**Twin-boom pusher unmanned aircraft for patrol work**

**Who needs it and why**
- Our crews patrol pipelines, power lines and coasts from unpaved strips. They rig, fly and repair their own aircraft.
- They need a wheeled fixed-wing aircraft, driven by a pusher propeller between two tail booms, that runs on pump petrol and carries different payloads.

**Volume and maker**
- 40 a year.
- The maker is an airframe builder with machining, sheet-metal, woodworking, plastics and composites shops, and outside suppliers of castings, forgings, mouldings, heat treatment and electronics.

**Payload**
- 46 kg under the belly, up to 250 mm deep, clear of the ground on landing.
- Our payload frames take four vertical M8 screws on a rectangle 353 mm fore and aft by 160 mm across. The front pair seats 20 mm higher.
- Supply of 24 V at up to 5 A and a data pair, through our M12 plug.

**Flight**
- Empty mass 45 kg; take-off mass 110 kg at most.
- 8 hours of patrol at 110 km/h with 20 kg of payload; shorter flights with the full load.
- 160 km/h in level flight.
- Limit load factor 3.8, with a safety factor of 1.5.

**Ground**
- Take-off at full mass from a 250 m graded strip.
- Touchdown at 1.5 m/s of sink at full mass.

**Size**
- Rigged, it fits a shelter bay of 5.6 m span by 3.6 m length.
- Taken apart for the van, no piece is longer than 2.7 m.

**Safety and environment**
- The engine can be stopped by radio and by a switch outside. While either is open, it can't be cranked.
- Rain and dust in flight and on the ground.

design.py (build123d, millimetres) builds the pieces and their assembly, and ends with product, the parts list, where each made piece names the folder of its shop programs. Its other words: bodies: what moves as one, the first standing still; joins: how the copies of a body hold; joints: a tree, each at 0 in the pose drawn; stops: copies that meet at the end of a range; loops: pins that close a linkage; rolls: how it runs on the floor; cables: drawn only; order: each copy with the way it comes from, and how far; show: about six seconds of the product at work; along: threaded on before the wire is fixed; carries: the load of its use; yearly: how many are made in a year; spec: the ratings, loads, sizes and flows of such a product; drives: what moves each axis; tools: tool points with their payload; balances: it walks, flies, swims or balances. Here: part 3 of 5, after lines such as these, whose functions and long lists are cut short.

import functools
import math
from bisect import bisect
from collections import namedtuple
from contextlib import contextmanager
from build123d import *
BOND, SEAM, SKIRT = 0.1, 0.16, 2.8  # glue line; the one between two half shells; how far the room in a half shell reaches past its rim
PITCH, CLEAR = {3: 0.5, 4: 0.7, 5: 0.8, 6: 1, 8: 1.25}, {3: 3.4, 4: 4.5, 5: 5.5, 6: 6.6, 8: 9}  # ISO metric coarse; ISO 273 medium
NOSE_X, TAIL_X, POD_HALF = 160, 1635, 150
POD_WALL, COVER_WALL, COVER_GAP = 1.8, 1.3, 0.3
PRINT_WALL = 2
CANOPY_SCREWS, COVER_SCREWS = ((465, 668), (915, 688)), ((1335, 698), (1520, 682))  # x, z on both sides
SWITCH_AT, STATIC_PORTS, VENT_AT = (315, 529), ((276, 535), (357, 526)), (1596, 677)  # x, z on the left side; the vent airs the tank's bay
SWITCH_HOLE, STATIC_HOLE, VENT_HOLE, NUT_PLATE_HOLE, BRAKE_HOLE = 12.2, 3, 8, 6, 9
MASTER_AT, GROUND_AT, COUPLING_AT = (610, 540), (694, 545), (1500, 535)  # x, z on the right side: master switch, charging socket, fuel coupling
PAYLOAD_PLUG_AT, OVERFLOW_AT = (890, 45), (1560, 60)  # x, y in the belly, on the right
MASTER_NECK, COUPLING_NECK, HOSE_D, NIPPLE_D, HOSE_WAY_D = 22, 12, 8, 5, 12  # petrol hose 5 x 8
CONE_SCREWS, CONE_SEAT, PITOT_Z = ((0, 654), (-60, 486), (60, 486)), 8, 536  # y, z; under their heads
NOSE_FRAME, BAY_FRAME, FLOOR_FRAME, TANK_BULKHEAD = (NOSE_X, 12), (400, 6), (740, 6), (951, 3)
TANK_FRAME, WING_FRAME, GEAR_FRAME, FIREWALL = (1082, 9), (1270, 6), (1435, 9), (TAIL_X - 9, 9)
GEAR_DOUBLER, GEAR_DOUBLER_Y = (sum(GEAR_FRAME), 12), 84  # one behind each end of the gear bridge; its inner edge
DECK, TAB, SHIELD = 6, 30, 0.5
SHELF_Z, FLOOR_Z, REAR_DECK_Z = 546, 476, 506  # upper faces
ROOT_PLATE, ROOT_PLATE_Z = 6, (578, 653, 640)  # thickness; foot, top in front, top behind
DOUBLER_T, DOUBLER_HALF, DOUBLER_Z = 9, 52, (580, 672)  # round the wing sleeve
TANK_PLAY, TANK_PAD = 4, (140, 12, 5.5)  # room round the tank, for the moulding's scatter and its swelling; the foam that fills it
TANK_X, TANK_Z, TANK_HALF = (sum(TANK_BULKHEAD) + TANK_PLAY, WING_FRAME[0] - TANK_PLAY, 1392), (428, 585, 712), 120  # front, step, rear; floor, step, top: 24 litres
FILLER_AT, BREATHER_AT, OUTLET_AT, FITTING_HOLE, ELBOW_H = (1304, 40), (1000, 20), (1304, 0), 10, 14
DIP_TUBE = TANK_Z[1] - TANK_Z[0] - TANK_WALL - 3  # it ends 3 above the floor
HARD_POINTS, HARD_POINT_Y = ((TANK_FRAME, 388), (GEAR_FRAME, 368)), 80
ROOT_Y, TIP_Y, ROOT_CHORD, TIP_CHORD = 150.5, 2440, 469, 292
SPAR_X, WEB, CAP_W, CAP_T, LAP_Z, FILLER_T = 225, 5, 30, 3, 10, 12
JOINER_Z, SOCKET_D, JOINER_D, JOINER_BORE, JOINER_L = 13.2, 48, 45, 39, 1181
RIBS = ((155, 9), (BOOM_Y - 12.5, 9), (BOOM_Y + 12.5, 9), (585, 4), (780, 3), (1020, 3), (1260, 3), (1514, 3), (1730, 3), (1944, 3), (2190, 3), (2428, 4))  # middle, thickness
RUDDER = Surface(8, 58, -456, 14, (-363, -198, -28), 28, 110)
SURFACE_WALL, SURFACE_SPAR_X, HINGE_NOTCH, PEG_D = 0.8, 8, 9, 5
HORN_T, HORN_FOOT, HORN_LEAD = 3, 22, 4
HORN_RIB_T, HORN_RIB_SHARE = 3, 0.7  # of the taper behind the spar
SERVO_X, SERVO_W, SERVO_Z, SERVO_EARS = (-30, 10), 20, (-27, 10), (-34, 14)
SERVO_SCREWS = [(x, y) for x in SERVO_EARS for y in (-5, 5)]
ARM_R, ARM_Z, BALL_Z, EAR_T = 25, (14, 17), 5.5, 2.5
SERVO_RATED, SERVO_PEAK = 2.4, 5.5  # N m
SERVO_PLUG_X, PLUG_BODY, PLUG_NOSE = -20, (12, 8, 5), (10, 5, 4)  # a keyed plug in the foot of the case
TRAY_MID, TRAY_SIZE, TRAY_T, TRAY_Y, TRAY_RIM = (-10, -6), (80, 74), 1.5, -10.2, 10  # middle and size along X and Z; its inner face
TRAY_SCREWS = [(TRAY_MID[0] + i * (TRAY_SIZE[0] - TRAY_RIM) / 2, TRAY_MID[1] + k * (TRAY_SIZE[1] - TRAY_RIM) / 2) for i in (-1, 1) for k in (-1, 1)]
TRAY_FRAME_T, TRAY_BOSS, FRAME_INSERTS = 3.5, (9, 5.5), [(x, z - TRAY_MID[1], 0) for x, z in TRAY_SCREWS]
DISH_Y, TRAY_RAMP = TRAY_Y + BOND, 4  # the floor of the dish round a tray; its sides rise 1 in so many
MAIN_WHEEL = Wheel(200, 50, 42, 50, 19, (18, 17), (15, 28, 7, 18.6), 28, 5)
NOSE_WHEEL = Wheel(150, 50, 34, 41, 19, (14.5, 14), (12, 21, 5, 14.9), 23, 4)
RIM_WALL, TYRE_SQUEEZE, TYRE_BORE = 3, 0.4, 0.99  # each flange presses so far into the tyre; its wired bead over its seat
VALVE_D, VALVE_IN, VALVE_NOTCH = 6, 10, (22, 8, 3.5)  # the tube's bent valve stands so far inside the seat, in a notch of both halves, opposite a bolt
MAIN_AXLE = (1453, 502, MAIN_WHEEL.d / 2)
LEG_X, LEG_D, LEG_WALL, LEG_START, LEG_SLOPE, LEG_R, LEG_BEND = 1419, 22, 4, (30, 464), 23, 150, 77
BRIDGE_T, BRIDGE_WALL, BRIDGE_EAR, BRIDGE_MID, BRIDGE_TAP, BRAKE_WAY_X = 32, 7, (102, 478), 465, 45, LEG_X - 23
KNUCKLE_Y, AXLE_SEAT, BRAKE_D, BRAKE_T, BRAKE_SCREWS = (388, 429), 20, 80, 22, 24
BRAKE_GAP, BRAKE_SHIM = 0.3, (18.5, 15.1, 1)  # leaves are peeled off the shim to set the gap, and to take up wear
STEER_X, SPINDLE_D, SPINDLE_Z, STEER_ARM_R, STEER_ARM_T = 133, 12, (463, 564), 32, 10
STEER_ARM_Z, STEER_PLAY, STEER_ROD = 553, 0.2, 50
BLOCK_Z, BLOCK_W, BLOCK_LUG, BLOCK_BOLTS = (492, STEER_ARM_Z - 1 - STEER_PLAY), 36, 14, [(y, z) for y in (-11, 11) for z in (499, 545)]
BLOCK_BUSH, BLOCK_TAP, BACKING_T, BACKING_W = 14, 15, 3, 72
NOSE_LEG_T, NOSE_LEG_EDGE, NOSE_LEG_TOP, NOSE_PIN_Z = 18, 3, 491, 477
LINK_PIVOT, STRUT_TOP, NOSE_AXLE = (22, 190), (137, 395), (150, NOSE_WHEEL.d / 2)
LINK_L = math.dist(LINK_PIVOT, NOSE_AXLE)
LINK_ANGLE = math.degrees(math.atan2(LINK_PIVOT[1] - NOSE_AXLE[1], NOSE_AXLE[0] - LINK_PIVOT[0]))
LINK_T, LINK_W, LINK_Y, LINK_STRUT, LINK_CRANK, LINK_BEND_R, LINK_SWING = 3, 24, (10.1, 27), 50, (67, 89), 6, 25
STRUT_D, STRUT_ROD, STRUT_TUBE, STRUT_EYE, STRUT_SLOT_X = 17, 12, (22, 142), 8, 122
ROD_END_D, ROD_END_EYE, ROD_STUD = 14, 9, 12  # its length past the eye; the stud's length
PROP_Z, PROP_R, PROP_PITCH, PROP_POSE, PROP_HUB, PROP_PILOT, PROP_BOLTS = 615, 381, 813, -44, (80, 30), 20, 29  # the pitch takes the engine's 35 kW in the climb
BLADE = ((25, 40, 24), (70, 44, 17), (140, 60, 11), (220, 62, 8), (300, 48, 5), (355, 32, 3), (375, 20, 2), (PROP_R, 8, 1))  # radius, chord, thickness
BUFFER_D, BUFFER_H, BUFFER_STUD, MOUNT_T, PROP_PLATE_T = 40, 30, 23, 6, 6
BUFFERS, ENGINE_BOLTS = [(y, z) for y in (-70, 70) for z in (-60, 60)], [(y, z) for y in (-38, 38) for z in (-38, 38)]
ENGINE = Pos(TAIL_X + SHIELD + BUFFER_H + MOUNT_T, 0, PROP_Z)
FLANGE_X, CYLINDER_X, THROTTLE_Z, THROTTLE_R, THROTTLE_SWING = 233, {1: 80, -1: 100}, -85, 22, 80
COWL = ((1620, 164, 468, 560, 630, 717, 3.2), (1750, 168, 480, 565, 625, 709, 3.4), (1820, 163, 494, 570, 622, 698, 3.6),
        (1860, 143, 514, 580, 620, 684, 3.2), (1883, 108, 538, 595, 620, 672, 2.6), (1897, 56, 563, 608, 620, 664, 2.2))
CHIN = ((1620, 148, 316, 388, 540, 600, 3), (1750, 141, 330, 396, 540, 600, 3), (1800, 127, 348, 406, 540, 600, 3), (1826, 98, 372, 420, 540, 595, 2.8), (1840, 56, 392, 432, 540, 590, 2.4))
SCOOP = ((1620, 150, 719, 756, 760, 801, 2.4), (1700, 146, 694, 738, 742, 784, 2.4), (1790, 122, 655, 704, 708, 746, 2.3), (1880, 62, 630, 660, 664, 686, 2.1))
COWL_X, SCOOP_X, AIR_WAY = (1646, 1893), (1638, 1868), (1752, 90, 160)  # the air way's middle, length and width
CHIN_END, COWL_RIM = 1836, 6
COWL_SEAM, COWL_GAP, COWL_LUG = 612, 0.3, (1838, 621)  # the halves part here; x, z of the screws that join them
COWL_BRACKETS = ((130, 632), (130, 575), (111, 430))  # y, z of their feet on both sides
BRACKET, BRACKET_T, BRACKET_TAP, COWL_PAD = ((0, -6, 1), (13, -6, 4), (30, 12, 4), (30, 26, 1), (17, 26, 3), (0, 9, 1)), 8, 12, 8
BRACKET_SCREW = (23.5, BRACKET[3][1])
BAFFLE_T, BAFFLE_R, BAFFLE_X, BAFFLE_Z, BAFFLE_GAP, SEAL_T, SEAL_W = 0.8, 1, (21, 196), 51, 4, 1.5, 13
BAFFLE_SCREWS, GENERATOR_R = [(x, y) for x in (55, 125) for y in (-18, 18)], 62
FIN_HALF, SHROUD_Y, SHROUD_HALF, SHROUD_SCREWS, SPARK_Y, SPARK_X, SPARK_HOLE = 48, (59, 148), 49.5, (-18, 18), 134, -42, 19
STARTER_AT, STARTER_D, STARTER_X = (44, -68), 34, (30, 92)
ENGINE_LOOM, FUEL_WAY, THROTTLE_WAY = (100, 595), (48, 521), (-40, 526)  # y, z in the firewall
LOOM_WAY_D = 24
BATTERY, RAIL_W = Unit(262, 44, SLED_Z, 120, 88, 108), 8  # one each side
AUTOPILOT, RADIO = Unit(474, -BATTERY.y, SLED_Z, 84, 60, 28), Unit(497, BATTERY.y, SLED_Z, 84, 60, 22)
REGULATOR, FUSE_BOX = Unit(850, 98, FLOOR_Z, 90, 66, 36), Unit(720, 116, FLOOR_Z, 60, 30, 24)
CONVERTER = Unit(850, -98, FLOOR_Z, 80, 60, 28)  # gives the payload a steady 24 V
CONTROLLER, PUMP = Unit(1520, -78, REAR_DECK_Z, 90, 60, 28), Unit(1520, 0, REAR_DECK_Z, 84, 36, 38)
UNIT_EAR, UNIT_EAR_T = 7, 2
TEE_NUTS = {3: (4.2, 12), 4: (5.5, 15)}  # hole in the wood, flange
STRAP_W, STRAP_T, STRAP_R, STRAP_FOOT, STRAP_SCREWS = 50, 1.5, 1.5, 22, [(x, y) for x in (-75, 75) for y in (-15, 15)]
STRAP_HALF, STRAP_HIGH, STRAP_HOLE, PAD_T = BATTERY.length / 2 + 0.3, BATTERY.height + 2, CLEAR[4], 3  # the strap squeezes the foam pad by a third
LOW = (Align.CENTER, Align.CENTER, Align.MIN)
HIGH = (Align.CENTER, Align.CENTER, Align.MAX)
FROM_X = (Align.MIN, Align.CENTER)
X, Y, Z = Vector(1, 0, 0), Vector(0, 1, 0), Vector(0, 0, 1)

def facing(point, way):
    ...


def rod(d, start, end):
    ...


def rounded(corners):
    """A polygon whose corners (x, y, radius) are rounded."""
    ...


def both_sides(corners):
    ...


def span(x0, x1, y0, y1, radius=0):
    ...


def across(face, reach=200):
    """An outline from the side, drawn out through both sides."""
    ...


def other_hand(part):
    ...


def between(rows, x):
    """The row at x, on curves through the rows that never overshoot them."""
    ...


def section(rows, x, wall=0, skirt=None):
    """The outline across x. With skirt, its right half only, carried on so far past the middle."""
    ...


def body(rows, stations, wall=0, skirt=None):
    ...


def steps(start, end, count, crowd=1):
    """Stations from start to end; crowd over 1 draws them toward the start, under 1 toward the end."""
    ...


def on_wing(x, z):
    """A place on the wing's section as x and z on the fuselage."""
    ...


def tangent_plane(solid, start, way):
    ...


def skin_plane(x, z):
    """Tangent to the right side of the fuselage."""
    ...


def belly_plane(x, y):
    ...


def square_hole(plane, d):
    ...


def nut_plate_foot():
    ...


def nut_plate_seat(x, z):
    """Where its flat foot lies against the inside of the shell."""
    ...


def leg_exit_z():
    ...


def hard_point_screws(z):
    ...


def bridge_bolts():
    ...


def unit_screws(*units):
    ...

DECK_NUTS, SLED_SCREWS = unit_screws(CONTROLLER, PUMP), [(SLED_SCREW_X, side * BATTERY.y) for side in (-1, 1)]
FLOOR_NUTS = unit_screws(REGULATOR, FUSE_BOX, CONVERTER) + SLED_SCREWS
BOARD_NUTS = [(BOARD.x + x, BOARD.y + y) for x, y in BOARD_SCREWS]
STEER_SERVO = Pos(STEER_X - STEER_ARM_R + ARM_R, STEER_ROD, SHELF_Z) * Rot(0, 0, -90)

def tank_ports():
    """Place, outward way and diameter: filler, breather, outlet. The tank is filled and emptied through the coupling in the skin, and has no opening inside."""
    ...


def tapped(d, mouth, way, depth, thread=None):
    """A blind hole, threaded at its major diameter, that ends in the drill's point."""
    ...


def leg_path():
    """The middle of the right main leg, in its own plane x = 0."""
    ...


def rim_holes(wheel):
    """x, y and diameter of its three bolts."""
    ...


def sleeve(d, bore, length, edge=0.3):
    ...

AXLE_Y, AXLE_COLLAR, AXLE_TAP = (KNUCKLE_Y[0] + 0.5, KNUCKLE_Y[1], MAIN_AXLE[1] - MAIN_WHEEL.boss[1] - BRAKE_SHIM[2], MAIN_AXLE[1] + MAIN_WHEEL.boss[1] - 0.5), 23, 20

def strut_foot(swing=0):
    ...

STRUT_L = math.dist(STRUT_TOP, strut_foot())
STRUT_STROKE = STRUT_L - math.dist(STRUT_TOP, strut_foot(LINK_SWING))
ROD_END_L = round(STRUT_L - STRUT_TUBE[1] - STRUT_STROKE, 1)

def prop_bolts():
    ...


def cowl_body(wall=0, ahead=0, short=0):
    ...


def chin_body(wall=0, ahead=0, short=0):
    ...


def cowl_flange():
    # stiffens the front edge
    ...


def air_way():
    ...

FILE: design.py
@functools.cache
def whole_cowling():
    x, y_off = TAIL_X + SHIELD + BRACKET_SCREW[0], BRACKET_SCREW[1]
    with BuildPart(mode=Mode.PRIVATE) as cowl:
        add([cowl_body(), chin_body()])
        add(cowl_body(PRINT_WALL, 1, COWL_RIM), mode=Mode.SUBTRACT)
        add(chin_body(PRINT_WALL, 1, COWL_RIM), mode=Mode.SUBTRACT)
        add(cowl_flange())
        extrude(Face(section(COWL, COWL_X[1], PRINT_WALL / 2)), COWL_RIM + 1, dir=-X, mode=Mode.SUBTRACT)  # both outlets for the cooling air
        extrude(Face(section(CHIN, CHIN_END, PRINT_WALL)) & Plane.YZ.offset(CHIN_END) * span(-200, 200, 300, 495), COWL_RIM + 1, dir=-X, mode=Mode.SUBTRACT)
        for out in (Y, -Y):
            for y, z in COWL_BRACKETS:  # a pad on each bracket, and a seat for the screw's head
                pad = Vector(x, 0, z) + out * (y + y_off)
                add(rod(12, pad + out * BOND, pad + out * COWL_PAD))
                add([rod(CLEAR[4], pad, pad + out * 20), rod(9, pad + out * COWL_PAD, pad + out * 20)], mode=Mode.SUBTRACT)
        add(air_way(), mode=Mode.SUBTRACT)
    return cowl.part


def lug_plane():
    return tangent_plane(cowl_body(), (COWL_LUG[0], 2 * POD_HALF, COWL_LUG[1]), -Y)


LUG_DEPTH = PRINT_WALL + 0.8


def make_upper_cowling():
    """It lifts off with the scoop, and the propeller stays on."""
    screw = square_hole(lug_plane(), CLEAR[4])
    with BuildPart() as cowl:
        add(whole_cowling())
        split(bisect_by=Plane.XY.offset(COWL_SEAM + COWL_GAP))
        add([screw, screw.mirror(Plane.XZ)], mode=Mode.SUBTRACT)
    return cowl.part


def make_lower_cowling():
    plane, drop = lug_plane(), COWL_LUG[1] - COWL_SEAM
    with BuildPart(mode=Mode.PRIVATE) as lug:  # stands behind the upper half, with an insert; the plane's y points down
        with BuildSketch(plane.offset(-LUG_DEPTH)):
            add(span(-7, 7, -7, drop + 14, 3))
        extrude(amount=-9)
        with BuildSketch(plane.offset(-LUG_DEPTH)):
            add(span(-7, 7, drop + 1, drop + 14, 3))
        extrude(amount=LUG_DEPTH - 1)
        add(rod(5, plane.origin, plane.offset(-20).origin), mode=Mode.SUBTRACT)
    with BuildPart() as cowl:
        add(whole_cowling())
        split(bisect_by=Plane.XY.offset(COWL_SEAM), keep=Keep.BOTTOM)
        add([lug.part, other_hand(lug.part)])
    return cowl.part


def make_cowl_bracket():
    with BuildPart() as bracket:
        with BuildSketch(Plane.XZ):
            add(rounded(BRACKET))
        extrude(amount=BRACKET_T / 2, both=True)
        add([tapped(4, (0, 0, 0), X, BRACKET_TAP), tapped(4, (BRACKET_SCREW[0], 0, BRACKET_SCREW[1]), -Z, BRACKET_TAP)], mode=Mode.SUBTRACT)
    return bracket.part


def in_cowling(plane, gap):
    """The room in the cowling on one of the engine's planes, so far clear of its wall."""
    room = ENGINE.inverse() * cowl_body(PRINT_WALL + gap, 1, COWL_RIM)
    return plane.to_local_coords((room & Face.make_rect(800, 800, plane)).face())


BAFFLE_TOP, BAFFLE_BACK = BAFFLE_Z + BAFFLE_T, BAFFLE_X[0] + BAFFLE_T
BAFFLE_BEND = (BAFFLE_BACK + BAFFLE_R, BAFFLE_TOP + BAFFLE_R)  # x, z of the bend's middle
BAFFLE_NOTCH = (38, 37, GENERATOR_R + 3)  # round the generator: half width, length, height


def baffle_faces():
    """The deck in x and y, and the wall at its front in y and z, each up to the bend."""
    half, length, height = BAFFLE_NOTCH
    deck_face = in_cowling(Plane.XY.offset(BAFFLE_TOP), BAFFLE_GAP) & span(BAFFLE_BEND[0], BAFFLE_X[1], -200, 200)
    windows = [span(x - FIN_HALF + 4, x + FIN_HALF - 4, side * (SHROUD_Y[0] + 4), side * (SHROUD_Y[1] - 12), 10) for side, x in CYLINDER_X.items()]
    deck_face = deck_face.cut(span(0, length, -half, half, 3), *windows, *(Pos(spot) * Face(Wire.make_circle(CLEAR[4] / 2)) for spot in BAFFLE_SCREWS))
    wall = in_cowling(Plane.YZ.offset(BAFFLE_BACK), BAFFLE_GAP) & span(-SHROUD_Y[1], SHROUD_Y[1], BAFFLE_BEND[1], 200)
    return deck_face.face(), wall.cut(span(-half, half, 0, height, 3)).face()


def make_cooling_deck():
    deck_face, wall = baffle_faces()
    with BuildPart() as baffle:
        extrude(Plane.XY.offset(BAFFLE_Z) * deck_face, BAFFLE_T, dir=Z)
        extrude(Plane.YZ.offset(BAFFLE_X[0]) * wall, BAFFLE_T, dir=X)
        for start in (-BAFFLE_NOTCH[0], SHROUD_Y[1]):
            with BuildSketch(Plane.XZ.offset(-start)):
                with Locations(BAFFLE_BEND):
                    Circle(BAFFLE_R + BAFFLE_T)
                    Circle(BAFFLE_R, mode=Mode.SUBTRACT)
                    Rectangle(5, 5, align=Align.MAX, mode=Mode.INTERSECT)
            extrude(amount=SHROUD_Y[1] - BAFFLE_NOTCH[0])
    return baffle.part


def make_cylinder_shroud():
    """Z runs out along the cylinder. It also keeps the head's heat off the cowling."""
    (start, end), inner, outer = SHROUD_Y, SHROUD_HALF, SHROUD_HALF + BAFFLE_T
    with BuildPart() as shroud:
        with BuildSketch(Plane.XZ):
            add(rounded(both_sides([(outer, start, 0), (outer, end + BAFFLE_T, BAFFLE_R + BAFFLE_T)])))
            add(rounded(both_sides([(inner, start - 1, 0), (inner, end, BAFFLE_R)])), mode=Mode.SUBTRACT)
        extrude(amount=SHROUD_HALF, both=True)
        add([rod(CLEAR[4], (x, 0, end - 1), (x, 0, end + 2)) for x in SHROUD_SCREWS], mode=Mode.SUBTRACT)
        add(rod(SPARK_HOLE, (0, 0, SPARK_Y), (-2 * outer, 0, SPARK_Y)), mode=Mode.SUBTRACT)
    return shroud.part


def make_air_scoop():
    front, back = SCOOP_X
    with BuildPart() as scoop:
        add(body(SCOOP, steps(front, back, 8)))
        add(body(SCOOP, steps(front - 2, back - 3, 8), PRINT_WALL), mode=Mode.SUBTRACT)
        add(across(span(front + 12, front + 50, 690, 850), 1) & body(SCOOP, steps(front - 4, back, 8), PRINT_WALL / 2))  # vane
        add((cowl_body(-PRINT_WALL, 12) & body(SCOOP, steps(front + 1, back - 2, 8), PRINT_WALL / 2)) - air_way())  # the foot that is bonded to the cowling
        add(cowl_body(-BOND, 12), mode=Mode.SUBTRACT)
    return scoop.part


# ================================================================ bought parts
# Screws that have no self-locking nut are set with thread locker
CAP_HEADS, BUTTON_HEADS = {3: 5.5, 4: 7, 5: 8.5, 6: 10, 8: 13}, {3: (5.7, 1.65), 4: (7.6, 2.2), 5: (9.5, 2.75), 6: (10.5, 3.3), 8: (14, 4.4)}
TAPPING_HEADS, KEYS = {2.9: (5.5, 2.4)}, {3: 2.5, 4: 3, 5: 4, 6: 5, 8: 6}
SEALING_WASHER = (9, 4.1, 1)
LOCK_NUTS = {4: (7, 3.2, 5), 5: (8, 4.7, 6.2), 6: (10, 5.2, 7), 8: (13, 6.8, 9.2)}
WASHERS, ROOT_SHIM = {5: (15, 5.3, 1), 6: (18, 6.4, 1.6), 8: (24, 8.4, 2)}, (20, 6.4, ROOT_Y - POD_HALF)  # ISO 7093, wide enough for wood
# Hole, bore and panel
GROMMETS = {"Grommet": (VENT_HOLE, 6, POD_WALL), "Brake grommet": (BRAKE_HOLE, 4, POD_WALL), "Loom grommet": (LOOM_WAY_D, 19, FIREWALL[1] + SHIELD),
            "Hose grommet": (HOSE_WAY_D, HOSE_D + 0.5, FIREWALL[1] + SHIELD), "Overflow grommet": (HOSE_WAY_D, HOSE_D + 0.5, POD_WALL)}


def turned(*profile):
    """A solid about Z through (radius, height)."""
    with BuildPart(mode=Mode.PRIVATE) as part:
        with BuildSketch(Plane.XZ):
            Polygon(*profile, align=None)
        revolve(axis=Axis.Z)
    return part.part


def socket_screw(d, length, head, key):
    with BuildPart() as screw:
        add(turned((0, -length), (d / 2, -length), (d / 2, 0), *head, (0, head[-1][1])))
        with BuildSketch(Plane.XY.offset(head[-1][1])):
            RegularPolygon(key / 2, 6, major_radius=False)
        extrude(amount=-head[-1][1] * 0.55, mode=Mode.SUBTRACT)
    return screw.part


def make_cap_screw(d, length):
    return socket_screw(d, length, [(CAP_HEADS[d] / 2, 0), (CAP_HEADS[d] / 2, d)], KEYS[d])


def make_button_screw(d, length):
    head, high = BUTTON_HEADS[d]
    return socket_screw(d, length, [(head / 2, 0), (head * 0.45, high * 0.45), (head * 0.24, high)], d * 0.6)


def make_tapping_screw(d, length):
    head, high = TAPPING_HEADS[d]
    return turned((0, -length), (d * 0.1, -length), (d / 2, d * 0.8 - length), (d / 2, 0), (head / 2, 0), (head / 2, high * 0.55), (head / 3, high), (0, high))


def make_lock_nut(d):
    flats, hexagon, high = LOCK_NUTS[d]
    with BuildPart() as nut:
        with BuildSketch():
            RegularPolygon(flats / 2, 6, major_radius=False)
        extrude(amount=hexagon)
        Cylinder(flats * 0.46, high, align=LOW)
        Cylinder(d / 2, high, align=LOW, mode=Mode.SUBTRACT)
    return nut.part


def make_washer(d):
    return sleeve(*WASHERS[d], 0)


def make_root_shim():
    return sleeve(*ROOT_SHIM, 0)


def make_tee_nut(d):
    # its four prongs, which bite into the wood, are left off
    hole, flange = TEE_NUTS[d]
    return turned((d / 2, 1), (flange / 2, 1), (flange / 2, 0), (hole / 2, 0), (hole / 2, 1 - DECK), (d / 2, 1 - DECK))


def make_battery_pad():
    with BuildPart() as pad:
        Box(BATTERY.length - 20, STRAP_W - 4, PAD_T, align=LOW)
    return pad.part


def make_tank_pad():
    with BuildPart() as pad:
        Box(*TANK_PAD, align=LOW)
    return pad.part


def baffle_seal(plane, bounds):
    """A soft lip that reaches from the sheet's edge to the cowling."""
    with BuildPart() as seal:
        with BuildSketch(plane):
            add(in_cowling(plane.offset(SEAL_T), 0.3))
            add(in_cowling(plane, SEAL_W), mode=Mode.SUBTRACT)
            add(bounds, mode=Mode.INTERSECT)
        extrude(amount=SEAL_T)
    return seal.part


def make_deck_seal():
    return baffle_seal(Plane.XY.offset(BAFFLE_TOP), span(BAFFLE_BEND[0] + SEAL_T, 300, -200, 200))


def make_wall_seal():
    return baffle_seal(Plane.YZ.offset(BAFFLE_BACK), span(-200, 200, BAFFLE_BEND[1] + SEAL_T, 200))


def make_sealing_washer():
    return sleeve(*SEALING_WASHER, 0)


def make_insert(d, length):
    return turned((d / 2, 0), (d / 2 + 0.5, 0), (d / 2 + 0.5, -length), (d / 2, -length))


def make_flanged_bush(bore, d, length, flange):
    return turned((bore / 2 + 0.02, 1), (flange / 2, 1), (flange / 2, 0), (d / 2, 0), (d / 2, 1 - length), (bore / 2 + 0.02, 1 - length))


def make_pin(d, length, bore=0):
    return sleeve(d, bore, length)


def make_inner_ring(wheel):
    bore, _, width, shoulder = wheel.bearing
    return sleeve(shoulder, bore, width, 0)


def make_outer_ring(wheel):
    _, d, width, shoulder = wheel.bearing
    return sleeve(d, shoulder + 0.1, width)


def make_nut_plate():
    with BuildPart() as nut:
        extrude(nut_plate_foot(), 1, dir=-Z)
        add([rod(NUT_PLATE_HOLE - 0.04, (0, 0, 0), Z * 1.8), rod(7, (0, 0, 0), Z * -6)])
        add(rod(4, Z * 2, Z * -6), mode=Mode.SUBTRACT)
    return nut.part


def make_grommet(hole, bore, panel):
    neck, under = hole / 2 - 0.02, -panel - 0.25
    return turned((bore / 2, -panel - 3), (neck - 0.4, -panel - 3), (neck + 0.5, under), (neck, under), (neck, 0), (hole / 2 + 1.5, 0), (hole / 2 + 1, 1.2), (bore / 2, 1.2))


def make_wing_nut():
    return turned((3, -RIBS[0][1]), (4, -RIBS[0][1]), (4, 0), (10, 0), (10, 1.5), (3, 1.5))


def make_carbon_tube(d, bore, length):
    return sleeve(d, bore, length, 0)


def make_servo_case():
    with BuildPart() as case:
        with BuildSketch(Plane.XY.offset(SERVO_Z[0])):
            add(span(*SERVO_X, -SERVO_W / 2, SERVO_W / 2, 1.5))
        extrude(amount=SERVO_Z[1] - SERVO_Z[0])
        with BuildSketch():
            add(span(SERVO_EARS[0] - 3.5, SERVO_EARS[1] + 3.5, -9, 9, 2))
            with Locations(*SERVO_SCREWS):
                Circle(1.7, mode=Mode.SUBTRACT)
        extrude(amount=EAR_T)
        Cylinder(6.5, SERVO_Z[1] + 2, align=LOW)
        add(rod(6.05, (0, 0, 2), (0, 0, 20)), mode=Mode.SUBTRACT)
        with Locations((SERVO_PLUG_X, 0, SERVO_Z[0])):
            Box(*PLUG_NOSE, align=LOW, mode=Mode.SUBTRACT)
    return case.part


def make_servo_plug():
    """Its lead leaves toward -X."""
    with BuildPart() as plug:
        Box(*PLUG_BODY, align=HIGH)
        Box(*PLUG_NOSE, align=LOW)
    return plug.part


TAIL_SOCKET = (14, 9, 16)


def make_tail_socket():
    with BuildPart() as socket:
        Box(*TAIL_SOCKET, align=LOW)
        Box(*PLUG_NOSE, align=LOW, mode=Mode.SUBTRACT)
    return socket.part


def lever(reach, hub):
    return rounded([(-hub, -hub, hub - 1), (0, -hub, 0), (reach + 4, -3.5, 3), (reach + 4, 3.5, 3), (0, hub, 0), (-hub, hub, hub - 1)])


def make_servo_output():
    with BuildPart() as output:
        with BuildSketch(Plane.XY.offset(ARM_Z[0])):
            add(lever(ARM_R, 6))
            with Locations((ARM_R, 0)):
                Circle(1.5, mode=Mode.SUBTRACT)
        extrude(amount=ARM_Z[1] - ARM_Z[0])
        add(rod(6, (0, 0, 2.1), (0, 0, ARM_Z[1])))
    return output.part


def make_pushrod(length):
    with BuildPart() as link:
        add(rod(3, (5, 0, 0), (length - 5, 0, 0)))
        for end, way in ((0, 1), (length, -1)):
            add([rod(4.6, (end + way * 3.5, 0, 0), (end + way * 18, 0, 0)), rod(9.5, (end, 0, -2.5), (end, 0, 2.5))])
            with Locations((end, 0, 0)):
                Sphere(3.03, mode=Mode.SUBTRACT)
    return link.part


def make_ball_stud():
    with BuildPart() as stud:
        add(turned((0, -4), (1.5, -4), (1.5, 0), (2.7, 0), (2.7, 2), (1.3, 2), (1.3, BALL_Z), (0, BALL_Z)))
        with Locations((0, 0, BALL_Z)):
            Sphere(3)
    return stud.part


def make_fixed_hinge_half():
    with BuildPart() as half:
        add([rod(PEG_D, (-5, 0, 0), (-25, 0, 0)), rod(8, (0, 0, -1.2), (0, 0, 1.2)), rod(2.5, (0, 0, -3.5), (0, 0, 3.5))])
        Box(6, 4, 2.4, align=(Align.MAX, Align.CENTER, Align.CENTER))
    return half.part

def make_moving_hinge_half():
    with BuildPart() as half:
        add([rod(PEG_D, (3, 0, 0), (22, 0, 0)), rod(8, (0, 0, -3.5), (0, 0, 3.5))])
        add([rod(9, (0, 0, -1.3), (0, 0, 1.3)), rod(2.56, (0, 0, -4), (0, 0, 4))], mode=Mode.SUBTRACT)
    return half.part


def make_tyre(wheel, way):
    """With its tube, whose valve points this way along Z."""
    r, half = wheel.d / 2, wheel.width / 2
    with BuildPart() as tyre:
        with BuildSketch(Plane.XZ):
            with BuildLine():
                heel, bead, bore = wheel.flange + 0.5, wheel.half + TYRE_SQUEEZE, wheel.seat * TYRE_BORE
                Polyline((heel, -bead), (bore, -bead), (bore, bead), (heel, bead))
                wall = [(heel, bead), (r - half * 1.15, half), (r - half * 0.35, half * 0.76)]
                Spline(*wall, (r, 0), *((a, -b) for a, b in wall[::-1]))
            make_face()
            for z, drop in ((0.2, 0.4), (0.55, 3.6)):  # tread grooves
                with Locations((r - drop, half * z), (r - drop, -half * z)):
                    Rectangle(4, 1.6, mode=Mode.SUBTRACT)
        revolve(axis=Axis.Z)
        knee = X * (VALVE_IN - wheel.seat)
        add([rod(VALVE_D - 1, -X * (wheel.seat + 2), knee), rod(VALVE_D, knee - Z * way * 3, knee + Z * way * 10), rod(VALVE_D + 1, knee + Z * way * 10, knee + Z * way * 18)])
    return tyre.part


BRAKE_Z = KNUCKLE_Y[1] - MAIN_AXLE[1]


def make_brake_magnet():
    with BuildPart() as magnet:
        add(sleeve(BRAKE_D, AXLE_COLLAR + 2, BRAKE_T, 1))
        with Locations((0, -BRAKE_SCREWS), (0, BRAKE_SCREWS)):
            Cylinder(2.5, 12, align=LOW, mode=Mode.SUBTRACT)
    return magnet.part


def make_brake_armature():
    posts = [(x, y) for x, y, _ in rim_holes(MAIN_WHEEL)]
    with BuildPart() as armature:
        add(Pos(0, 0, BRAKE_T + BRAKE_GAP) * sleeve(BRAKE_D + 2, 30, 4))
        add([rod(9, (x, y, BRAKE_T + 2), (x, y, -BRAKE_Z - RIM_WALL)) for x, y in posts])
        add([rod(5, (x, y, -BRAKE_Z - 17), (x, y, -BRAKE_Z)) for x, y in posts], mode=Mode.SUBTRACT)
    return armature.part


STRUT_PISTON, STRUT_SHOULDER = (STRUT_TUBE[1] - 32, STRUT_TUBE[1] - 20), STRUT_L - ROD_END_L


def make_strut_tube():
    with BuildPart() as tube:
        with BuildSketch(Plane.XZ):
            Circle(7)
            Rectangle(STRUT_TUBE[0] + 1, 10, align=FROM_X)
            Circle(3.05, mode=Mode.SUBTRACT)
        extrude(amount=STRUT_EYE / 2, both=True)
        add(facing(X * STRUT_TUBE[0], X) * sleeve(STRUT_D, 0, STRUT_TUBE[1] - STRUT_TUBE[0], 1.5))
        add([rod(STRUT_D - 2, X * (STRUT_PISTON[0] - STRUT_STROKE - 4), X * STRUT_PISTON[1]), rod(STRUT_ROD + 0.06, X * STRUT_PISTON[0], X * STRUT_L)], mode=Mode.SUBTRACT)
    return tube.part


def make_strut_rod():
    with BuildPart() as plunger:
        for d, end in ((STRUT_D - 2.06, STRUT_PISTON[1]), (STRUT_ROD, STRUT_SHOULDER), (8, STRUT_SHOULDER + ROD_STUD)):
            add(rod(d, X * STRUT_PISTON[0], X * end))
    return plunger.part


def engine_threads():
    """Diameter, mouth and floor: mounting face, cooling deck, shrouds, spark plugs."""
    holes = [(8, (0, y, z), (14, y, z)) for y, z in ENGINE_BOLTS] + [(4, (x, y, BAFFLE_Z), (x, y, BAFFLE_Z - 10)) for x, y in BAFFLE_SCREWS]
    for side, x in CYLINDER_X.items():
        holes += [(4, (x + dx, side * SHROUD_Y[1], 0), (x + dx, side * (SHROUD_Y[1] - 10), 0)) for dx in SHROUD_SCREWS]
        holes.append((10, (x + SPARK_X, side * SPARK_Y, 0), (x + SPARK_X + 14, side * SPARK_Y, 0)))
    return holes


def make_engine():
    with BuildPart() as engine:
        # generator with the starter's ring gear, crankcase and nose
        add(facing((0, 0, 0), X) * turned((0, 0), (GENERATOR_R, 0), (GENERATOR_R, 28), (46, 34), (46, 142), (34, 160), (25, 210), (0, 210)))
        for turn in range(45, 360, 90):
            add(Rot(turn, 0, 0) * across(rounded([(140, 0, 0), (206, 0, 0), (206, 27, 0), (140, 46, 0)]), 2.5))
        for side, x in CYLINDER_X.items():
            add(rod(78, (x, side * 30, 0), (x, side * 134, 0)))
            for y in (44, *range(66, 131, 9)):  # foot and cooling fins
                add(Pos(x, side * y, 0) * across(span(-FIN_HALF, FIN_HALF, -FIN_HALF, FIN_HALF, 14), 1.25 if y > 50 else 4))
            for dx in range(-30, 31, 12):  # fins of the head
                add(Solid.make_box(2.5, 16, 84, Plane((x + dx - 1.25, side * 138 - 8, -42))))
            add(rod(18, (x + SPARK_X, side * SPARK_Y, 0), (x + 10, side * SPARK_Y, 0)))  # bosses for the spark plug and the shroud
            add([rod(9, (x + dx, side * 130, 0), (x + dx, side * SHROUD_Y[1], 0)) for dx in SHROUD_SCREWS])
            add(rod(36, (x, side * 92, -30), (x, side * 92, -56)))  # exhaust stub
        add([rod(10, (x, y, 30), (x, y, BAFFLE_Z)) for x, y in BAFFLE_SCREWS])
        add([rod(STARTER_D, *((x, *STARTER_AT) for x in STARTER_X)), rod(18, (STARTER_X[0] + 10, *STARTER_AT), (STARTER_X[0] + 10, 20, -30))])  # geared starter
        add([rod(44, (75, 0, -40), (75, 0, -108)), rod(16, (20, 0, THROTTLE_Z), (75, 0, THROTTLE_Z))])  # throttle body
        add([rod(34, (75, 0, -60), (75, 0, -108)), rod(6.05, (0, 0, THROTTLE_Z), (95, 0, THROTTLE_Z))], mode=Mode.SUBTRACT)
        add([rod(17.5, (x + SPARK_X, side * SPARK_Y, 0), (x - FIN_HALF, side * SPARK_Y, 0)) for side, x in CYLINDER_X.items()], mode=Mode.SUBTRACT)
        add([rod(30.1, X * 20, X * 210), *(rod(*hole) for hole in engine_threads())], mode=Mode.SUBTRACT)
    return engine.part


def make_spark_plug():
    """With its shielded cap."""
    return turned((0, -12), (5, -12), (5, 0), (7, 0), (7, 8), (8.5, 8), (8.5, 24), (0, 24))


def make_crankshaft():
    with BuildPart() as shaft:
        back, nose, pilot = FLANGE_X - 18, FLANGE_X + PROP_HUB[1] + PROP_PLATE_T, PROP_PILOT / 2 - 0.03
        add(facing((0, 0, 0), X) * turned((0, 20.1), (15, 20.1), (15, 210.1), (24, 210.1), (24, back), (40, back), (40, FLANGE_X), (pilot, FLANGE_X), (pilot, nose), (0, nose)))
        add([rod(8, (back, y, z), (FLANGE_X, y, z)) for y, z in prop_bolts()], mode=Mode.SUBTRACT)
    return shaft.part


def make_throttle_shaft():
    """Z is the shaft, from the engine's mounting face; X is the lever."""
    with BuildPart() as shaft:
        with BuildSketch(Plane.XY.offset(ARM_Z[0])):
            add(lever(THROTTLE_R, 6))
            with Locations((THROTTLE_R, 0)):
                Circle(1.5, mode=Mode.SUBTRACT)
        extrude(amount=ARM_Z[1] - ARM_Z[0])
        add(rod(6, Z * ARM_Z[0], Z * 94.9))
        add(Pos(0, 0, 75) * Rot(0, 0, THROTTLE_SWING / 2) * rod(33.4, Y * -0.5, Y * 0.5))  # butterfly
    return shaft.part


def make_air_filter():
    return turned((0, -48), (37, -48), (37, -43), (35, -43), (31, -8), (33, -8), (33, -4), (22, 0), (0, 0))


def make_silencer():
    with BuildPart() as silencer:
        add(facing((90, -108, -194), Y) * sleeve(68, 0, 216, 8))
        for side, x in CYLINDER_X.items():
            add([rod(30, (x, side * 92, -56), (x, side * 92, -180)), rod(22, (110, side * 26, -190), (166, side * 26, -190))])
            add(rod(19, (135, side * 26, -190), (166, side * 26, -190)), mode=Mode.SUBTRACT)
    return silencer.part


def make_propeller():
    sections = []
    for r, chord, thick in (between(BLADE, r) for r in steps(BLADE[0][0], PROP_R, 14, 0.75)):
        twist = min(math.atan2(PROP_PITCH, 2 * math.pi * r), math.radians(40 * min(r / 90, 1)))
        plane = Plane((PROP_HUB[1] / 2, 0, r), x_dir=(math.sin(twist), math.cos(twist), 0), z_dir=Z)
        sections.append(Wire([Edge.make_ellipse(chord / 2, thick / 2, plane, start, start + 180) for start in (0, 180)]))
    blade = Solid.make_loft(sections)
    with BuildPart() as propeller:
        add([rod(PROP_HUB[0], (0, 0, 0), X * PROP_HUB[1]), blade, blade.rotate(Axis.X, 180)])
        add([rod(PROP_HUB[0] + 4, X * start, X * (start + 10)) for start in (-10, PROP_HUB[1])], mode=Mode.SUBTRACT)  # both faces of the hub are spot-faced
        add([rod(PROP_PILOT, -X, X * 40), *(rod(8.5, (-1, y, z), (40, y, z)) for y, z in prop_bolts())], mode=Mode.SUBTRACT)
    return propeller.part


def make_buffer():
    top = BUFFER_H + BUFFER_STUD
    return turned((0, -BUFFER_STUD), (4, -BUFFER_STUD), (4, 0), (BUFFER_D / 2, 0), (BUFFER_D / 2, BUFFER_H), (4, BUFFER_H), (4, top), (0, top))


def make_unit(unit, round_body=False):
    """A cased unit with a mounting ear at each end and its sockets on top."""
    half, ears = unit.length / 2, [(x - unit.x, y - unit.y) for x, y in unit_screws(unit)]
    with BuildPart() as case:
        with BuildSketch():
            RectangleRounded(unit.length + 4 * UNIT_EAR - 2, unit.width, 4)
            with Locations(*ears):
                Circle(CLEAR[4] / 2, mode=Mode.SUBTRACT)
        extrude(amount=UNIT_EAR_T)
        if round_body:
            add(facing((-half, 0, unit.height - unit.width / 2), X) * sleeve(unit.width, 0, unit.length, 3))
            Box(half, unit.width / 2, unit.height / 2, align=LOW)
        else:
            with BuildSketch():
                RectangleRounded(unit.length, unit.width, 4)
            extrude(amount=unit.height)
            chamfer(case.faces().sort_by(Axis.Z)[-1].edges(), 1.5)
        add([rod(10, (x, 0, unit.height - 4), (x, 0, unit.height + 6)) for x in (-half / 2, half / 2)])
    return case.part


def make_radio():
    with BuildPart() as radio:
        add(make_unit(RADIO))
        add(rod(8, (0, 18, RADIO.height - 2), (0, 18, RADIO.height + 150)))  # aerial, under the polycarbonate canopy
    return radio.part


def make_battery():
    with BuildPart() as pack:
        Box(BATTERY.length, BATTERY.width, BATTERY.height, align=LOW)
        fillet(pack.edges(), 4)
    return pack.part


def make_socket(size):
    floor = size.face - size.reach - 0.5
    return turned((0, -size.tail), (size.body / 2, -size.tail), (size.body / 2, 0), (size.flange / 2, 0), (size.flange / 2, size.face), (size.thread / 2, size.face), (size.thread / 2, floor), (0, floor))


def make_plug(size):
    r, end = size.thread / 2, size.length - size.reach
    return turned((0, -size.reach), (r, -size.reach), (r, 0), (size.ring / 2, 0), (size.ring / 2, size.thread), (r, size.thread + 1), (r - 1, end), (0, end))


def make_switch():
    return turned((0, -24), (6, -24), (6, 0), (7, 0), (6.5, 1.2), (4.6, 1.2), (4.5, 1.8), (0, 1.8))


def make_panel_nut(d, flats, high):
    with BuildPart() as nut:
        with BuildSketch():
            RegularPolygon(flats / 2, 6, major_radius=False)
            Circle(d / 2, mode=Mode.SUBTRACT)
        extrude(amount=high)
    return nut.part


MASTER_DEPTH, COUPLING_DEPTH = 35, 30


def make_master_switch():
    """Its shoulder lies behind the skin, and its key stands outside."""
    with BuildPart() as switch:
        add(turned((0, -MASTER_DEPTH), (18, -MASTER_DEPTH), (18, 0), (MASTER_NECK / 2, 0), (MASTER_NECK / 2, 8), (0, 8)))
        Box(18, 4, 20, align=LOW)
    return switch.part


def make_fuel_coupling():
    neck, nipple = COUPLING_NECK / 2, NIPPLE_D / 2
    return turned((nipple - 1, -COUPLING_DEPTH), (nipple, -COUPLING_DEPTH), (nipple, -16), (neck, -16), (neck, 0), (9, 0), (9, 6), (4, 6), (4, -12), (nipple - 1, -12))


def tank_fitting(reach):
    bore, nipple = NIPPLE_D / 2 - 0.8, NIPPLE_D / 2
    return turned((bore, -reach), (3.5, -reach), (3.5, -10), (FITTING_HOLE / 2, -10), (FITTING_HOLE / 2, 0), (8, 0), (8, 3), (nipple, 3), (nipple, 12), (bore, 12))


def make_breather():
    with BuildPart() as breather:
        add(turned((0, -14), (FITTING_HOLE / 2, -14), (FITTING_HOLE / 2, 0), (8, 0), (8, 3), (5, 3), (5, ELBOW_H + 4), (0, ELBOW_H + 4)))
        add(rod(NIPPLE_D, Z * ELBOW_H, (16, 0, ELBOW_H)))
        add([rod(4, Z * -14, Z * (ELBOW_H + 2)), rod(3, Z * ELBOW_H, (16, 0, ELBOW_H))], mode=Mode.SUBTRACT)
    return breather.part


def make_dip_tube():
    return tank_fitting(DIP_TUBE)


# ================================================================ where everything goes, and in which order
HAND = {1: "Right", -1: "Left"}
FIXED = "airframe"
PLACES, BODIES, ORDER = {}, {FIXED: []}, [[]]
JOINS, JOINTS, STOPS, LOOPS, DRIVES, CABLES, TYRES = [], [], [], [], [], [], []


class Datum:
    """A place on the right side, or with side = -1 its mirror image. Pieces for both sides are symmetric about their own XZ plane."""

    def __init__(self, place=Location(), side=1):
        self.place, self.side = place, side

    def __mul__(self, place):
        return Datum(self.place * place, self.side)

    def point(self, at=(0, 0, 0)):
        p = (self.place * Pos(Vector(at))).position
        return Vector(p.X, self.side * p.Y, p.Z)

    def way(self, along):
        return self.point(along) - self.point()

    def axis(self):
        return self.way(Z) * self.side

    def fit(self, piece, on=FIXED, glue=(), press=()):
        PLACES.setdefault(piece, []).append(Location(Plane(self.point(), x_dir=self.way(X), z_dir=self.way(Z))))
        copy = f"{piece}-{len(PLACES[piece])}"
        BODIES.setdefault(on, []).append(copy)
        JOINS.extend([copy, other, kind] for kind, others in (("glue", glue), ("press", press)) for other in others)
        return copy

    def step(self, names, along=None, travel=0, then=()):
        """Seen from its place outward: it leaves along one way, and then along others."""
        way = {"path": [self.way(along) * travel, *map(self.way, then)]} if then else {"from": self.way(along), "travel": travel} if along else {}
        ORDER[-1].append({"put": names, **way})
        return names

    def put(self, piece, along=None, travel=0, **how):
        return self.step([self.fit(piece, **how)], along, travel)[0]

    def drive(self, piece, spots, along, travel, then=(), **how):
        """Screws, nuts, pins and the like, which come in along their own axes."""
        return self.step([(self * facing(spot, along)).fit(piece, **how) for spot in spots], along, travel, then)

    def hinge(self, name, on, limits=None, **more):
        JOINTS.append({"name": name, "type": "hinge", "on": on, "moves": name, "at": self.point(), "axis": self.axis(), **({"range": limits} if limits else {}), **more})

    def points(self, *spots):
        return [self.point(spot) for spot in spots]


HERE = Datum()


@contextmanager
def aside(name, along=None, travel=0, then=()):
    """What is put together apart, and then goes in as one."""
    ORDER.append([])
    yield
    built = ORDER.pop()
    way = {"path": [along * travel, *then]} if then else {"from": along, "travel": travel} if along else {}
    ORDER[-1] += [{"group": name, "steps": built}, {"put": ["@" + name], **way}]


def arm_angle(target, length):
    """Of a servo's arm, whose pushrod of that length ends at target."""
    reach = math.hypot(target.X, target.Y)
    return math.degrees(math.atan2(target.Y, target.X) - math.acos((ARM_R**2 + reach**2 - length**2) / (2 * ARM_R * reach)))


def fit_servo(name, seat, target, length, along, turn=0):
    arm = seat * Rot(0, 0, arm_angle(target, length))
    seat.hinge(name + " servo", FIXED)
    servo = seat.step([seat.fit("Servo case"), arm.fit("Servo output", name + " servo")], along, 45)
    (seat * Pos(SERVO_PLUG_X, 0, SERVO_Z[0]) * Rot(0, 0, turn)).put("Servo plug", -Z, 6, press=servo[:1])
    return servo


def fit_pushrod(name, seat, target, length, servo, crank, gain, speed):
    arm = seat * Rot(0, 0, arm_angle(target, length)) * Pos(ARM_R, 0, ARM_Z[1])
    start = (seat.place.inverse() * arm.place).position
    link = seat * Pos(start + Z * BALL_Z) * Rot(0, 0, math.degrees(math.atan2(target.Y - start.Y, target.X - start.X)))
    far = link * Pos(length, 0, 0)
    stud = f"Ball stud {length}"  # screwed in with thread locker
    seat.step([link.fit(f"Pushrod {length}", name + " rod"), arm.fit(stud, name + " servo", glue=servo[1:]), (far * Pos(0, 0, -BALL_Z)).fit(stud, name, glue=[crank])], Z, 6)
    link.hinge(name + " rod", name + " servo")
    LOOPS.append({"between": [name + " rod", name], "at": far.point(), "axis": far.axis()})
    DRIVES.append({"joint": name, "by": servo, "rated": round(SERVO_RATED * gain, 1), "peak": round(SERVO_PEAK * gain, 1), "speed": speed})


def fit_tray_frame(seat, wall, skin):
    place = seat * Pos(0, DISH_Y + wall, 0) * Rot(-90, 0, 0) * Pos(0, -TRAY_MID[1], 0)
    with aside(f"tray frame {len(PLACES.get('Tray frame', ())) + 1}", seat.way(Y), 40):
        frame = place.put("Tray frame", glue=[skin])
        place.drive("Insert M3x4", FRAME_INSERTS, -Z, 8, press=[frame])  # heat-set


def fit_surface(name, hinge, size, seat_place, pose, limits, speed, shells, spar, lever_name, post):
    """A control surface on its hinges, its servo on a tray, and the pushrod."""
    moving, seat = hinge * Rot(0, 0, pose), hinge * seat_place
    with aside(name, hinge.way(X), 45):
        first = moving.put(shells[0], on=name)
        web = (moving * Pos(SURFACE_SPAR_X, 0, 0)).put(spar, -Y * hinge.side, 30, on=name, glue=[first])
        ribs = moving.step([(moving * Pos(0, 0, way * (HORN_T + HORN_RIB_T + BOND) / 2)).fit(lever_name + " rib", name, glue=[first, web]) for way in (-1, 1)], -Y * hinge.side, 30)
        second = (moving * Rot(0 if size is RUDDER else 180, 0, 0)).fit(shells[1], name, glue=[first, web, *ribs])
        moving.step([second], -Y * hinge.side, 30)
        crank = (moving * Rot(-90, 0, 0)).put(lever_name, -Z, 35, on=name, glue=[web, *ribs])
        for z in size.hinges:
            moving.step([(hinge * Pos(0, 0, z)).fit("Fixed hinge half", glue=[post]), (moving * Pos(0, 0, z)).fit("Moving hinge half", name, glue=[web])], -X, 40)
    hinge.hinge(name, FIXED, limits)
    target = (seat_place.inverse() * Rot(0, 0, pose) * Pos(HORN_LEAD, -size.horn)).position
    with aside(name + " tray", seat.way(-Y), 30):
        seat.put(HAND[seat.side] + " servo tray")
        servo = fit_servo(name, seat, target, size.rod, Y)
        seat.drive("Tapping screw 2.9x9.5", [(x, y, EAR_T) for x, y in SERVO_SCREWS], Z, 12)
    seat.drive("Button screw M3x8", [(x, TRAY_Y - TRAY_T, z) for x, z in TRAY_SCREWS], -Y, 12)
    fit_pushrod(name, seat, target, size.rod, servo, crank, size.horn / ARM_R, speed)


def fit_unit(piece, unit):
    (HERE * Pos(unit.x, unit.y, unit.z)).put(piece, Z, 50)
    HERE.drive("Button screw M4x10", [(x, y, unit.z + UNIT_EAR_T) for x, y in unit_screws(unit)], Z, 12)


def fit_deck(piece, z, nuts, frames):
    """With the tee nuts driven in from below, so that all on it comes off from above."""
    panel = (HERE * Pos(0, 0, z)).put(piece, glue=frames)
    for d, spots in nuts.items():
        HERE.drive(f"Tee nut M{d}", [(x, y, z - DECK) for x, y in spots], -Z, 10, press=[panel])  # held by their prongs
    return panel


def fit_grommets(piece, datum, spots, way, panel):
    JOINS.extend([grommet, panel, "snap"] for grommet in datum.drive(piece, spots, way, 15))


ROOT_INSIDE = POD_HALF - POD_WALL - BOND - ROOT_PLATE
STEER_TARGET = (STEER_SERVO.inverse() * Pos(STEER_X - STEER_ARM_R, 0, 0)).position


def fit_tank_pads(frame, copy, side_z, top=None):
    """Round the tank, on the edge of a frame's window."""
    x, gap = frame[0] + frame[1] / 2, TANK_PLAY
    seats = [((x, 0, TANK_Z[0] - gap), Y, Z), *(((x, side * (TANK_HALF + gap), side_z), Z, Y * -side) for side in HAND)]
    for at, along, way in seats + ([((x, -TANK_PAD[0] / 4 - 5, top + gap), Y, -Z)] if top else []):
        (HERE * Location(Plane(at, x_dir=along, z_dir=way))).put("Tank pad", Z, 10, glue=[copy])


def fit_hard_points(frame, z, copy):
    HERE.step([(HERE * Pos(sum(frame), side * HARD_POINT_Y, z)).fit("Hard point", glue=[copy]) for side in HAND], X, 10)
    HERE.drive("Washer M5", [(frame[0], y, height) for y, height in hard_point_screws(z)], -X, 5)
    HERE.drive("Cap screw M5x25", [(frame[0] - WASHERS[5][2], y, height) for y, height in hard_point_screws(z)], -X, 28)


def fit_shell(side, frames):
    half = Datum(side=side)
    with aside(HAND[side].lower() + " shell", half.way(Y), 200):
        shell = half.put(HAND[side] + " fuselage shell", glue=frames)
        for spot in CANOPY_SCREWS + COVER_SCREWS:
            (half * nut_plate_seat(*spot)).put("Nut plate", -Z, 15, glue=[shell])
        JOINS.append([(half * skin_plane(BRAKE_WAY_X, leg_exit_z() + 4).location).put("Brake grommet", Z, 10), shell, "snap"])
        if side < 0:
            switch = half * skin_plane(*SWITCH_AT).location
            switch.put("Ignition switch", Z, 30)
            JOINS.append([(half * skin_plane(*VENT_AT).location).put("Grommet", Z, 10), shell, "snap"])
            switch.drive("Switch nut", [(0, 0, -POD_WALL - 0.15)], -Z, 30)
        else:
            master, coupling = (half * skin_plane(*spot).location for spot in (MASTER_AT, COUPLING_AT))
            (master * Pos(0, 0, -POD_WALL - 0.05)).put("Master switch", -Z, 30)
            master.put("Master nut", Z, 25)
            coupling.put("Fuel coupling", Z, 35)
            coupling.drive("Coupling nut", [(0, 0, -POD_WALL - 0.05)], -Z, 35)
            (half * skin_plane(*GROUND_AT).location).put("Charging socket", Z, 20, glue=[shell])
            (half * belly_plane(*PAYLOAD_PLUG_AT).location).put("Payload socket", Z, 20, glue=[shell])
            JOINS.append([(half * belly_plane(*OVERFLOW_AT).location).put("Overflow grommet", Z, 10), shell, "snap"])
    return shell


def fit_fuselage():
    """The frames are built up round the tank, and both shells are bonded on. Gives the steering servo."""
    at = lambda frame: HERE * Pos(frame[0], 0, 0)
    cradle = at(TANK_FRAME).put("Tank frame")
    fit_hard_points(*HARD_POINTS[0], cradle)
    fit_tank_pads(TANK_FRAME, cradle, (TANK_Z[0] + TANK_Z[2]) / 2, TANK_Z[2])
    tank = HERE.put("Fuel tank", -X, 320)
    for (spot, way, _), piece in zip(tank_ports(), ("Dip tube", "Breather", "Dip tube")):
        JOINS.append([(HERE * Pos(spot)).put(piece, way, DIP_TUBE + 5), tank, "weld"])  # spin-welded
    with aside("wing frame", X, 150):
        wing_frame = at(WING_FRAME).put("Wing frame")
        fit_tank_pads(WING_FRAME, wing_frame, (TANK_Z[0] + TANK_Z[1]) / 2 + 12)
        (HERE * Location(Plane((WING_FRAME[0], 0, 650), x_dir=Y, z_dir=-X))).put("Tank pad", Z, 10, glue=[wing_frame])
    with aside("tank bulkhead", -X, 30):
        bulkhead = at(TANK_BULKHEAD).put("Tank bulkhead")
        for z in (500, 650):
            (HERE * Location(Plane((sum(TANK_BULKHEAD), 0, z), x_dir=Y, z_dir=X))).put("Tank pad", Z, 10, glue=[bulkhead])
    plates = [(Datum(side=side) * Pos(0, ROOT_INSIDE + ROOT_PLATE / 2, 0)).put("Root plate", Y, 30, glue=[cradle, wing_frame]) for side in HAND]
    doublers = [(Datum(side=side) * Pos(0, ROOT_INSIDE - DOUBLER_T / 2, 0)).put("Root doubler", Z, 100, glue=[plate]) for side, plate in zip(HAND, plates)]
    joiner_x, joiner_z = on_wing(SPAR_X, JOINER_Z)
    HERE.drive("Wing sleeve", [(joiner_x, -SLEEVE_L / 2, joiner_z)], Y, SLEEVE_L + 10, glue=plates + doublers)
    with aside("gear frame", X, 240):
        gear_frame = at(GEAR_FRAME).put("Gear frame", glue=plates)
        fit_hard_points(*HARD_POINTS[1], gear_frame)
        (HERE * Pos(LEG_X, 0, 0)).put("Gear bridge", -X, 30, glue=[gear_frame])
        behind = Pos(GEAR_DOUBLER[0] + GEAR_DOUBLER[1] / 2, 0, 0) * Rot(0, 0, 90)
        gear_doublers = HERE.step([Datum(behind, side).fit("Gear doubler", glue=[gear_frame]) for side in HAND], X, 20)
        for length, layer, bolts in ((30, GEAR_FRAME, bridge_bolts()[1:2]), (50, GEAR_DOUBLER, bridge_bolts()[::2])):
            HERE.drive("Washer M8", [(sum(layer), y, z) for y, z in bolts], X, 5)
            HERE.drive(f"Cap screw M8x{length}", [(sum(layer) + WASHERS[8][2], y, z) for y, z in bolts], X, length + 5)
    with aside("rear deck", X, 30):
        rear_deck = fit_deck("Rear deck", REAR_DECK_Z, {4: DECK_NUTS}, [gear_frame, *gear_doublers])
    for piece, unit in (("Engine controller", CONTROLLER), ("Fuel pump", PUMP)):
        fit_unit(piece, unit)
    with aside("firewall", X, 30):
        firewall = at(FIREWALL).put("Firewall", glue=[rear_deck, *plates])
        shield = (HERE * Pos(TAIL_X, 0, 0)).put("Heat shield", X, 30, glue=[firewall])
        fit_grommets("Loom grommet", HERE, [(TAIL_X + SHIELD, side * ENGINE_LOOM[0], ENGINE_LOOM[1]) for side in HAND], X, firewall)
        fit_grommets("Hose grommet", HERE, [(TAIL_X + SHIELD, *way) for way in (FUEL_WAY, THROTTLE_WAY)], X, firewall)
        HERE.drive("Buffer", [(TAIL_X + SHIELD, y, PROP_Z + z) for y, z in BUFFERS], X, BUFFER_STUD + 5)
        HERE.drive("Washer M8", [(FIREWALL[0], y, PROP_Z + z) for y, z in BUFFERS], -X, 18)
        HERE.drive("Lock nut M8", [(FIREWALL[0] - WASHERS[8][2], y, PROP_Z + z) for y, z in BUFFERS], -X, 16)
        HERE.step([bracket_seat(side, *foot).fit("Cowl bracket", glue=[shield]) for side in HAND for foot in COWL_BRACKETS], X, 10)
        HERE.drive("Button screw M4x16", [(FIREWALL[0], side * y, z) for side in HAND for y, z in COWL_BRACKETS], -X, 20)
    with aside("floor", -X, 30):
        floor = fit_deck("Equipment floor", FLOOR_Z, {4: FLOOR_NUTS, 3: BOARD_NUTS}, [bulkhead])
    for piece, unit in (("Regulator", REGULATOR), ("Fuse box", FUSE_BOX), ("Converter", CONVERTER)):
        fit_unit(piece, unit)
    floor_frame, bay_frame = at(FLOOR_FRAME).put("Floor frame", -Z, 30, glue=[floor]), at(BAY_FRAME).put("Bay frame", -X, 250, glue=[floor])
    with aside("nose bulkhead", -X, 40):
        nose = (at(NOSE_FRAME) * Pos(NOSE_FRAME[1] / 2, 0, 0)).put("Nose bulkhead", glue=[floor])
        face = at(NOSE_FRAME).put("Nose bulkhead", -X, 10, glue=[nose])
        HERE.drive("Tee nut M4", [(sum(NOSE_FRAME), y, z) for y, z in CONE_SCREWS], X, 10, press=[nose])  # held by their prongs
        block = HERE.put("Steering block", -X, 30)
        for z, way in zip(BLOCK_Z, (-Z, Z)):
            HERE.drive("Bush 12x14x12", [(STEER_X, 0, z)], way, 15, press=[block])
        (HERE * Pos(sum(NOSE_FRAME), 0, 0)).put("Backing plate", X, 10)
        HERE.drive("Cap screw M6x25", [(sum(NOSE_FRAME) + BACKING_T, y, z) for y, z in BLOCK_BOLTS], X, 30)
        shelf = (HERE * Pos(0, 0, SHELF_Z)).put("Nose shelf", -X, 20, glue=[face, nose])
        (HERE * STEER_SERVO * Pos(0, 0, -DECK)).put("Servo nut plate", -Z, 10, glue=[shelf])
    frames = [face, bay_frame, floor_frame, bulkhead, cradle, wing_frame, gear_frame, firewall]
    right = fit_shell(1, [*frames, plates[0], gear_doublers[0]])
    tapes = HERE.step([HERE.fit(place + " tape", glue=[right]) for place in ("Keel", "Nose", "Crown")], -Y, 180)
    fit_shell(-1, [*frames, plates[1], gear_doublers[1], right, *tapes])
    servo = fit_servo("steering", HERE * STEER_SERVO, STEER_TARGET, STEER_ROD, Z, 180)
    (HERE * STEER_SERVO).drive("Cap screw M3x12", [(x, y, EAR_T) for x, y in SERVO_SCREWS], Z, 14)
    return servo


def bracket_seat(side, y, z):
    return Datum(side=side) * Pos(TAIL_X + SHIELD, y, z) * Rot(-90, 0, 0)


def fit_wheel(name, hub, wheel, kind, size, on):
    """Two rim halves, each with its bearing, close on the tyre and the spacer."""
    tyre = hub.put(kind + " tyre", on=name)
    for k, half in enumerate((hub, hub * Rot(180, 0, 0))):
        if k:
            (hub * Pos(0, 0, wheel.bearing[2] - wheel.boss[1])).put(kind + " spacer", -Z, 60, on=on)
        shell = half.put(kind + " rim", Z, 50, on=name)
        seat = half * Pos(0, 0, wheel.boss[1] - wheel.bearing[2])
        seat.step([seat.fit(f"Bearing {size} outer", name, press=[shell]), seat.fit(f"Bearing {size} inner", on)], Z, 20)
    hub.hinge(name, on)
    TYRES.append([name, tyre])


def fit_nose_gear(servo):
    steering, link = "steering", "nose link"
    pivot = Pos(LINK_PIVOT[0], 0, LINK_PIVOT[1]) * Rot(0, LINK_ANGLE, 0) * Rot(-90, 0, 0)
    foot = Vector(strut_foot()[0], 0, strut_foot()[1])
    top = Vector(STRUT_TOP[0], 0, STRUT_TOP[1])
    strut = HERE * Location(Plane(top, x_dir=foot - top, z_dir=(foot - top).cross(Y)))
    fork, hub = HERE * pivot, HERE * pivot * Pos(LINK_L, 0, 0)
    with aside("nose gear", -Z, 110):
        leg = HERE.put("Nose leg", on=steering)
        spindle = (HERE * Pos(STEER_X, 0, SPINDLE_Z[0])).put("Spindle", Z, 35, on=steering)
        HERE.drive("Spring pin 4x18", [(STEER_X, -NOSE_LEG_T / 2, NOSE_PIN_Z)], Y, 25, on=steering, press=[leg, spindle])
        for way in (Z, -Z):
            fork.drive("Bush 8x10x7.5", [way * NOSE_LEG_T / 2], way, 12, on=steering, press=[leg])
        with aside("strut", strut.way(Z), 40):
            tube, plunger = strut.step([strut.fit("Strut tube", "strut"), strut.fit("Strut rod", "strut rod")])
            rod_end = (strut * Pos(STRUT_SHOULDER, 0, 0) * Rot(0, 90, 0)).put("Rod end", Z, 15, on="strut rod")
        HERE.drive("Cap screw M6x30", [top - Y * NOSE_LEG_T / 2], -Y, 35, on=steering)
        HERE.drive("Lock nut M6", [top + Y * NOSE_LEG_T / 2], Y, 15, on=steering)  # run up snug only: the screw is the strut's pin
        fork.drive("Link sleeve", [(x, 0, -LINK_Y[0]) for x in (0, LINK_STRUT)], Z, 25, on=link)
        (fork * Pos(0, 0, LINK_Y[0])).put("Link plate", Z, 30, on=link)
        with aside("nose wheel", -Y, 60):
            fit_wheel("nose wheel", hub, NOSE_WHEEL, "Nose", 6801, link)
            bolts = [(x, y) for x, y, _ in rim_holes(NOSE_WHEEL)]
            hub.drive("Button screw M4x12", [(x, y, -RIM_WALL) for x, y in bolts], -Z, 30, on="nose wheel")
            hub.drive("Lock nut M4", [(x, y, RIM_WALL) for x, y in bolts], Z, 20, on="nose wheel")
            hub.drive("Nose axle", [-Z * LINK_Y[1]], Z, 55, on=link)
            for way in (Z, -Z):
                hub.drive("Fork spacer", [way * NOSE_WHEEL.boss[1]], way, 15, on=link)
        (fork * Rot(180, 0, 0) * Pos(0, 0, LINK_Y[0])).put("Link plate", Z, 30, on=link)
        fork.drive("Cap screw M5x35", [(x, 0, -LINK_Y[0] - LINK_T) for x in (0, LINK_STRUT)], -Z, 40, on=link)
        fork.drive("Lock nut M5", [(x, 0, LINK_Y[0] + LINK_T) for x in (0, LINK_STRUT)], Z, 15, on=link)
        for way in (Z, -Z):
            hub.drive("Button screw M6x12", [way * (LINK_Y[1] + LINK_T)], way, 15, on=link)
    collar = HERE * Pos(STEER_X, 0, STEER_ARM_Z) * Rot(0, 0, 90)
    arm = collar.put("Steering arm", Z, 20, on=steering)
    collar.drive("Spring pin 4x22", [(11, 0, STEER_ARM_T / 2)], -X, 30, on=steering, press=[arm, spindle])
    collar.hinge(steering, FIXED, [-30, 30])
    fit_pushrod(steering, HERE * STEER_SERVO, STEER_TARGET, STEER_ROD, servo, arm, STEER_ARM_R / ARM_R, 120)
    # Link and strut have no range of their own: the strut's stroke holds the link to LINK_SWING
    fork.hinge(link, steering)
    (strut * Rot(-90, 0, 0)).hinge("strut", steering)
    JOINTS.append({"name": "strut rod", "type": "slide", "on": "strut", "moves": "strut rod", "at": strut.point(X * STRUT_TUBE[1]), "axis": strut.way(X), "range": [-STRUT_STROKE, 0],
                   "holds_by": [tube, plunger]})  # no friction: the gas holds the rod out until 140 N bear on the wheel, and it closes under 450
    LOOPS.append({"between": ["strut rod", link], "at": foot, "axis": Y})
    STOPS.extend({"joint": "strut rod", "at": end, "between": [first, tube]} for end, first in ((-STRUT_STROKE, rod_end), (0, plunger)))


def clip_place(share):
    return Pos(LEG_X, 0, 0) * Location(Plane(leg_path() @ share, x_dir=X, z_dir=leg_path() % share))
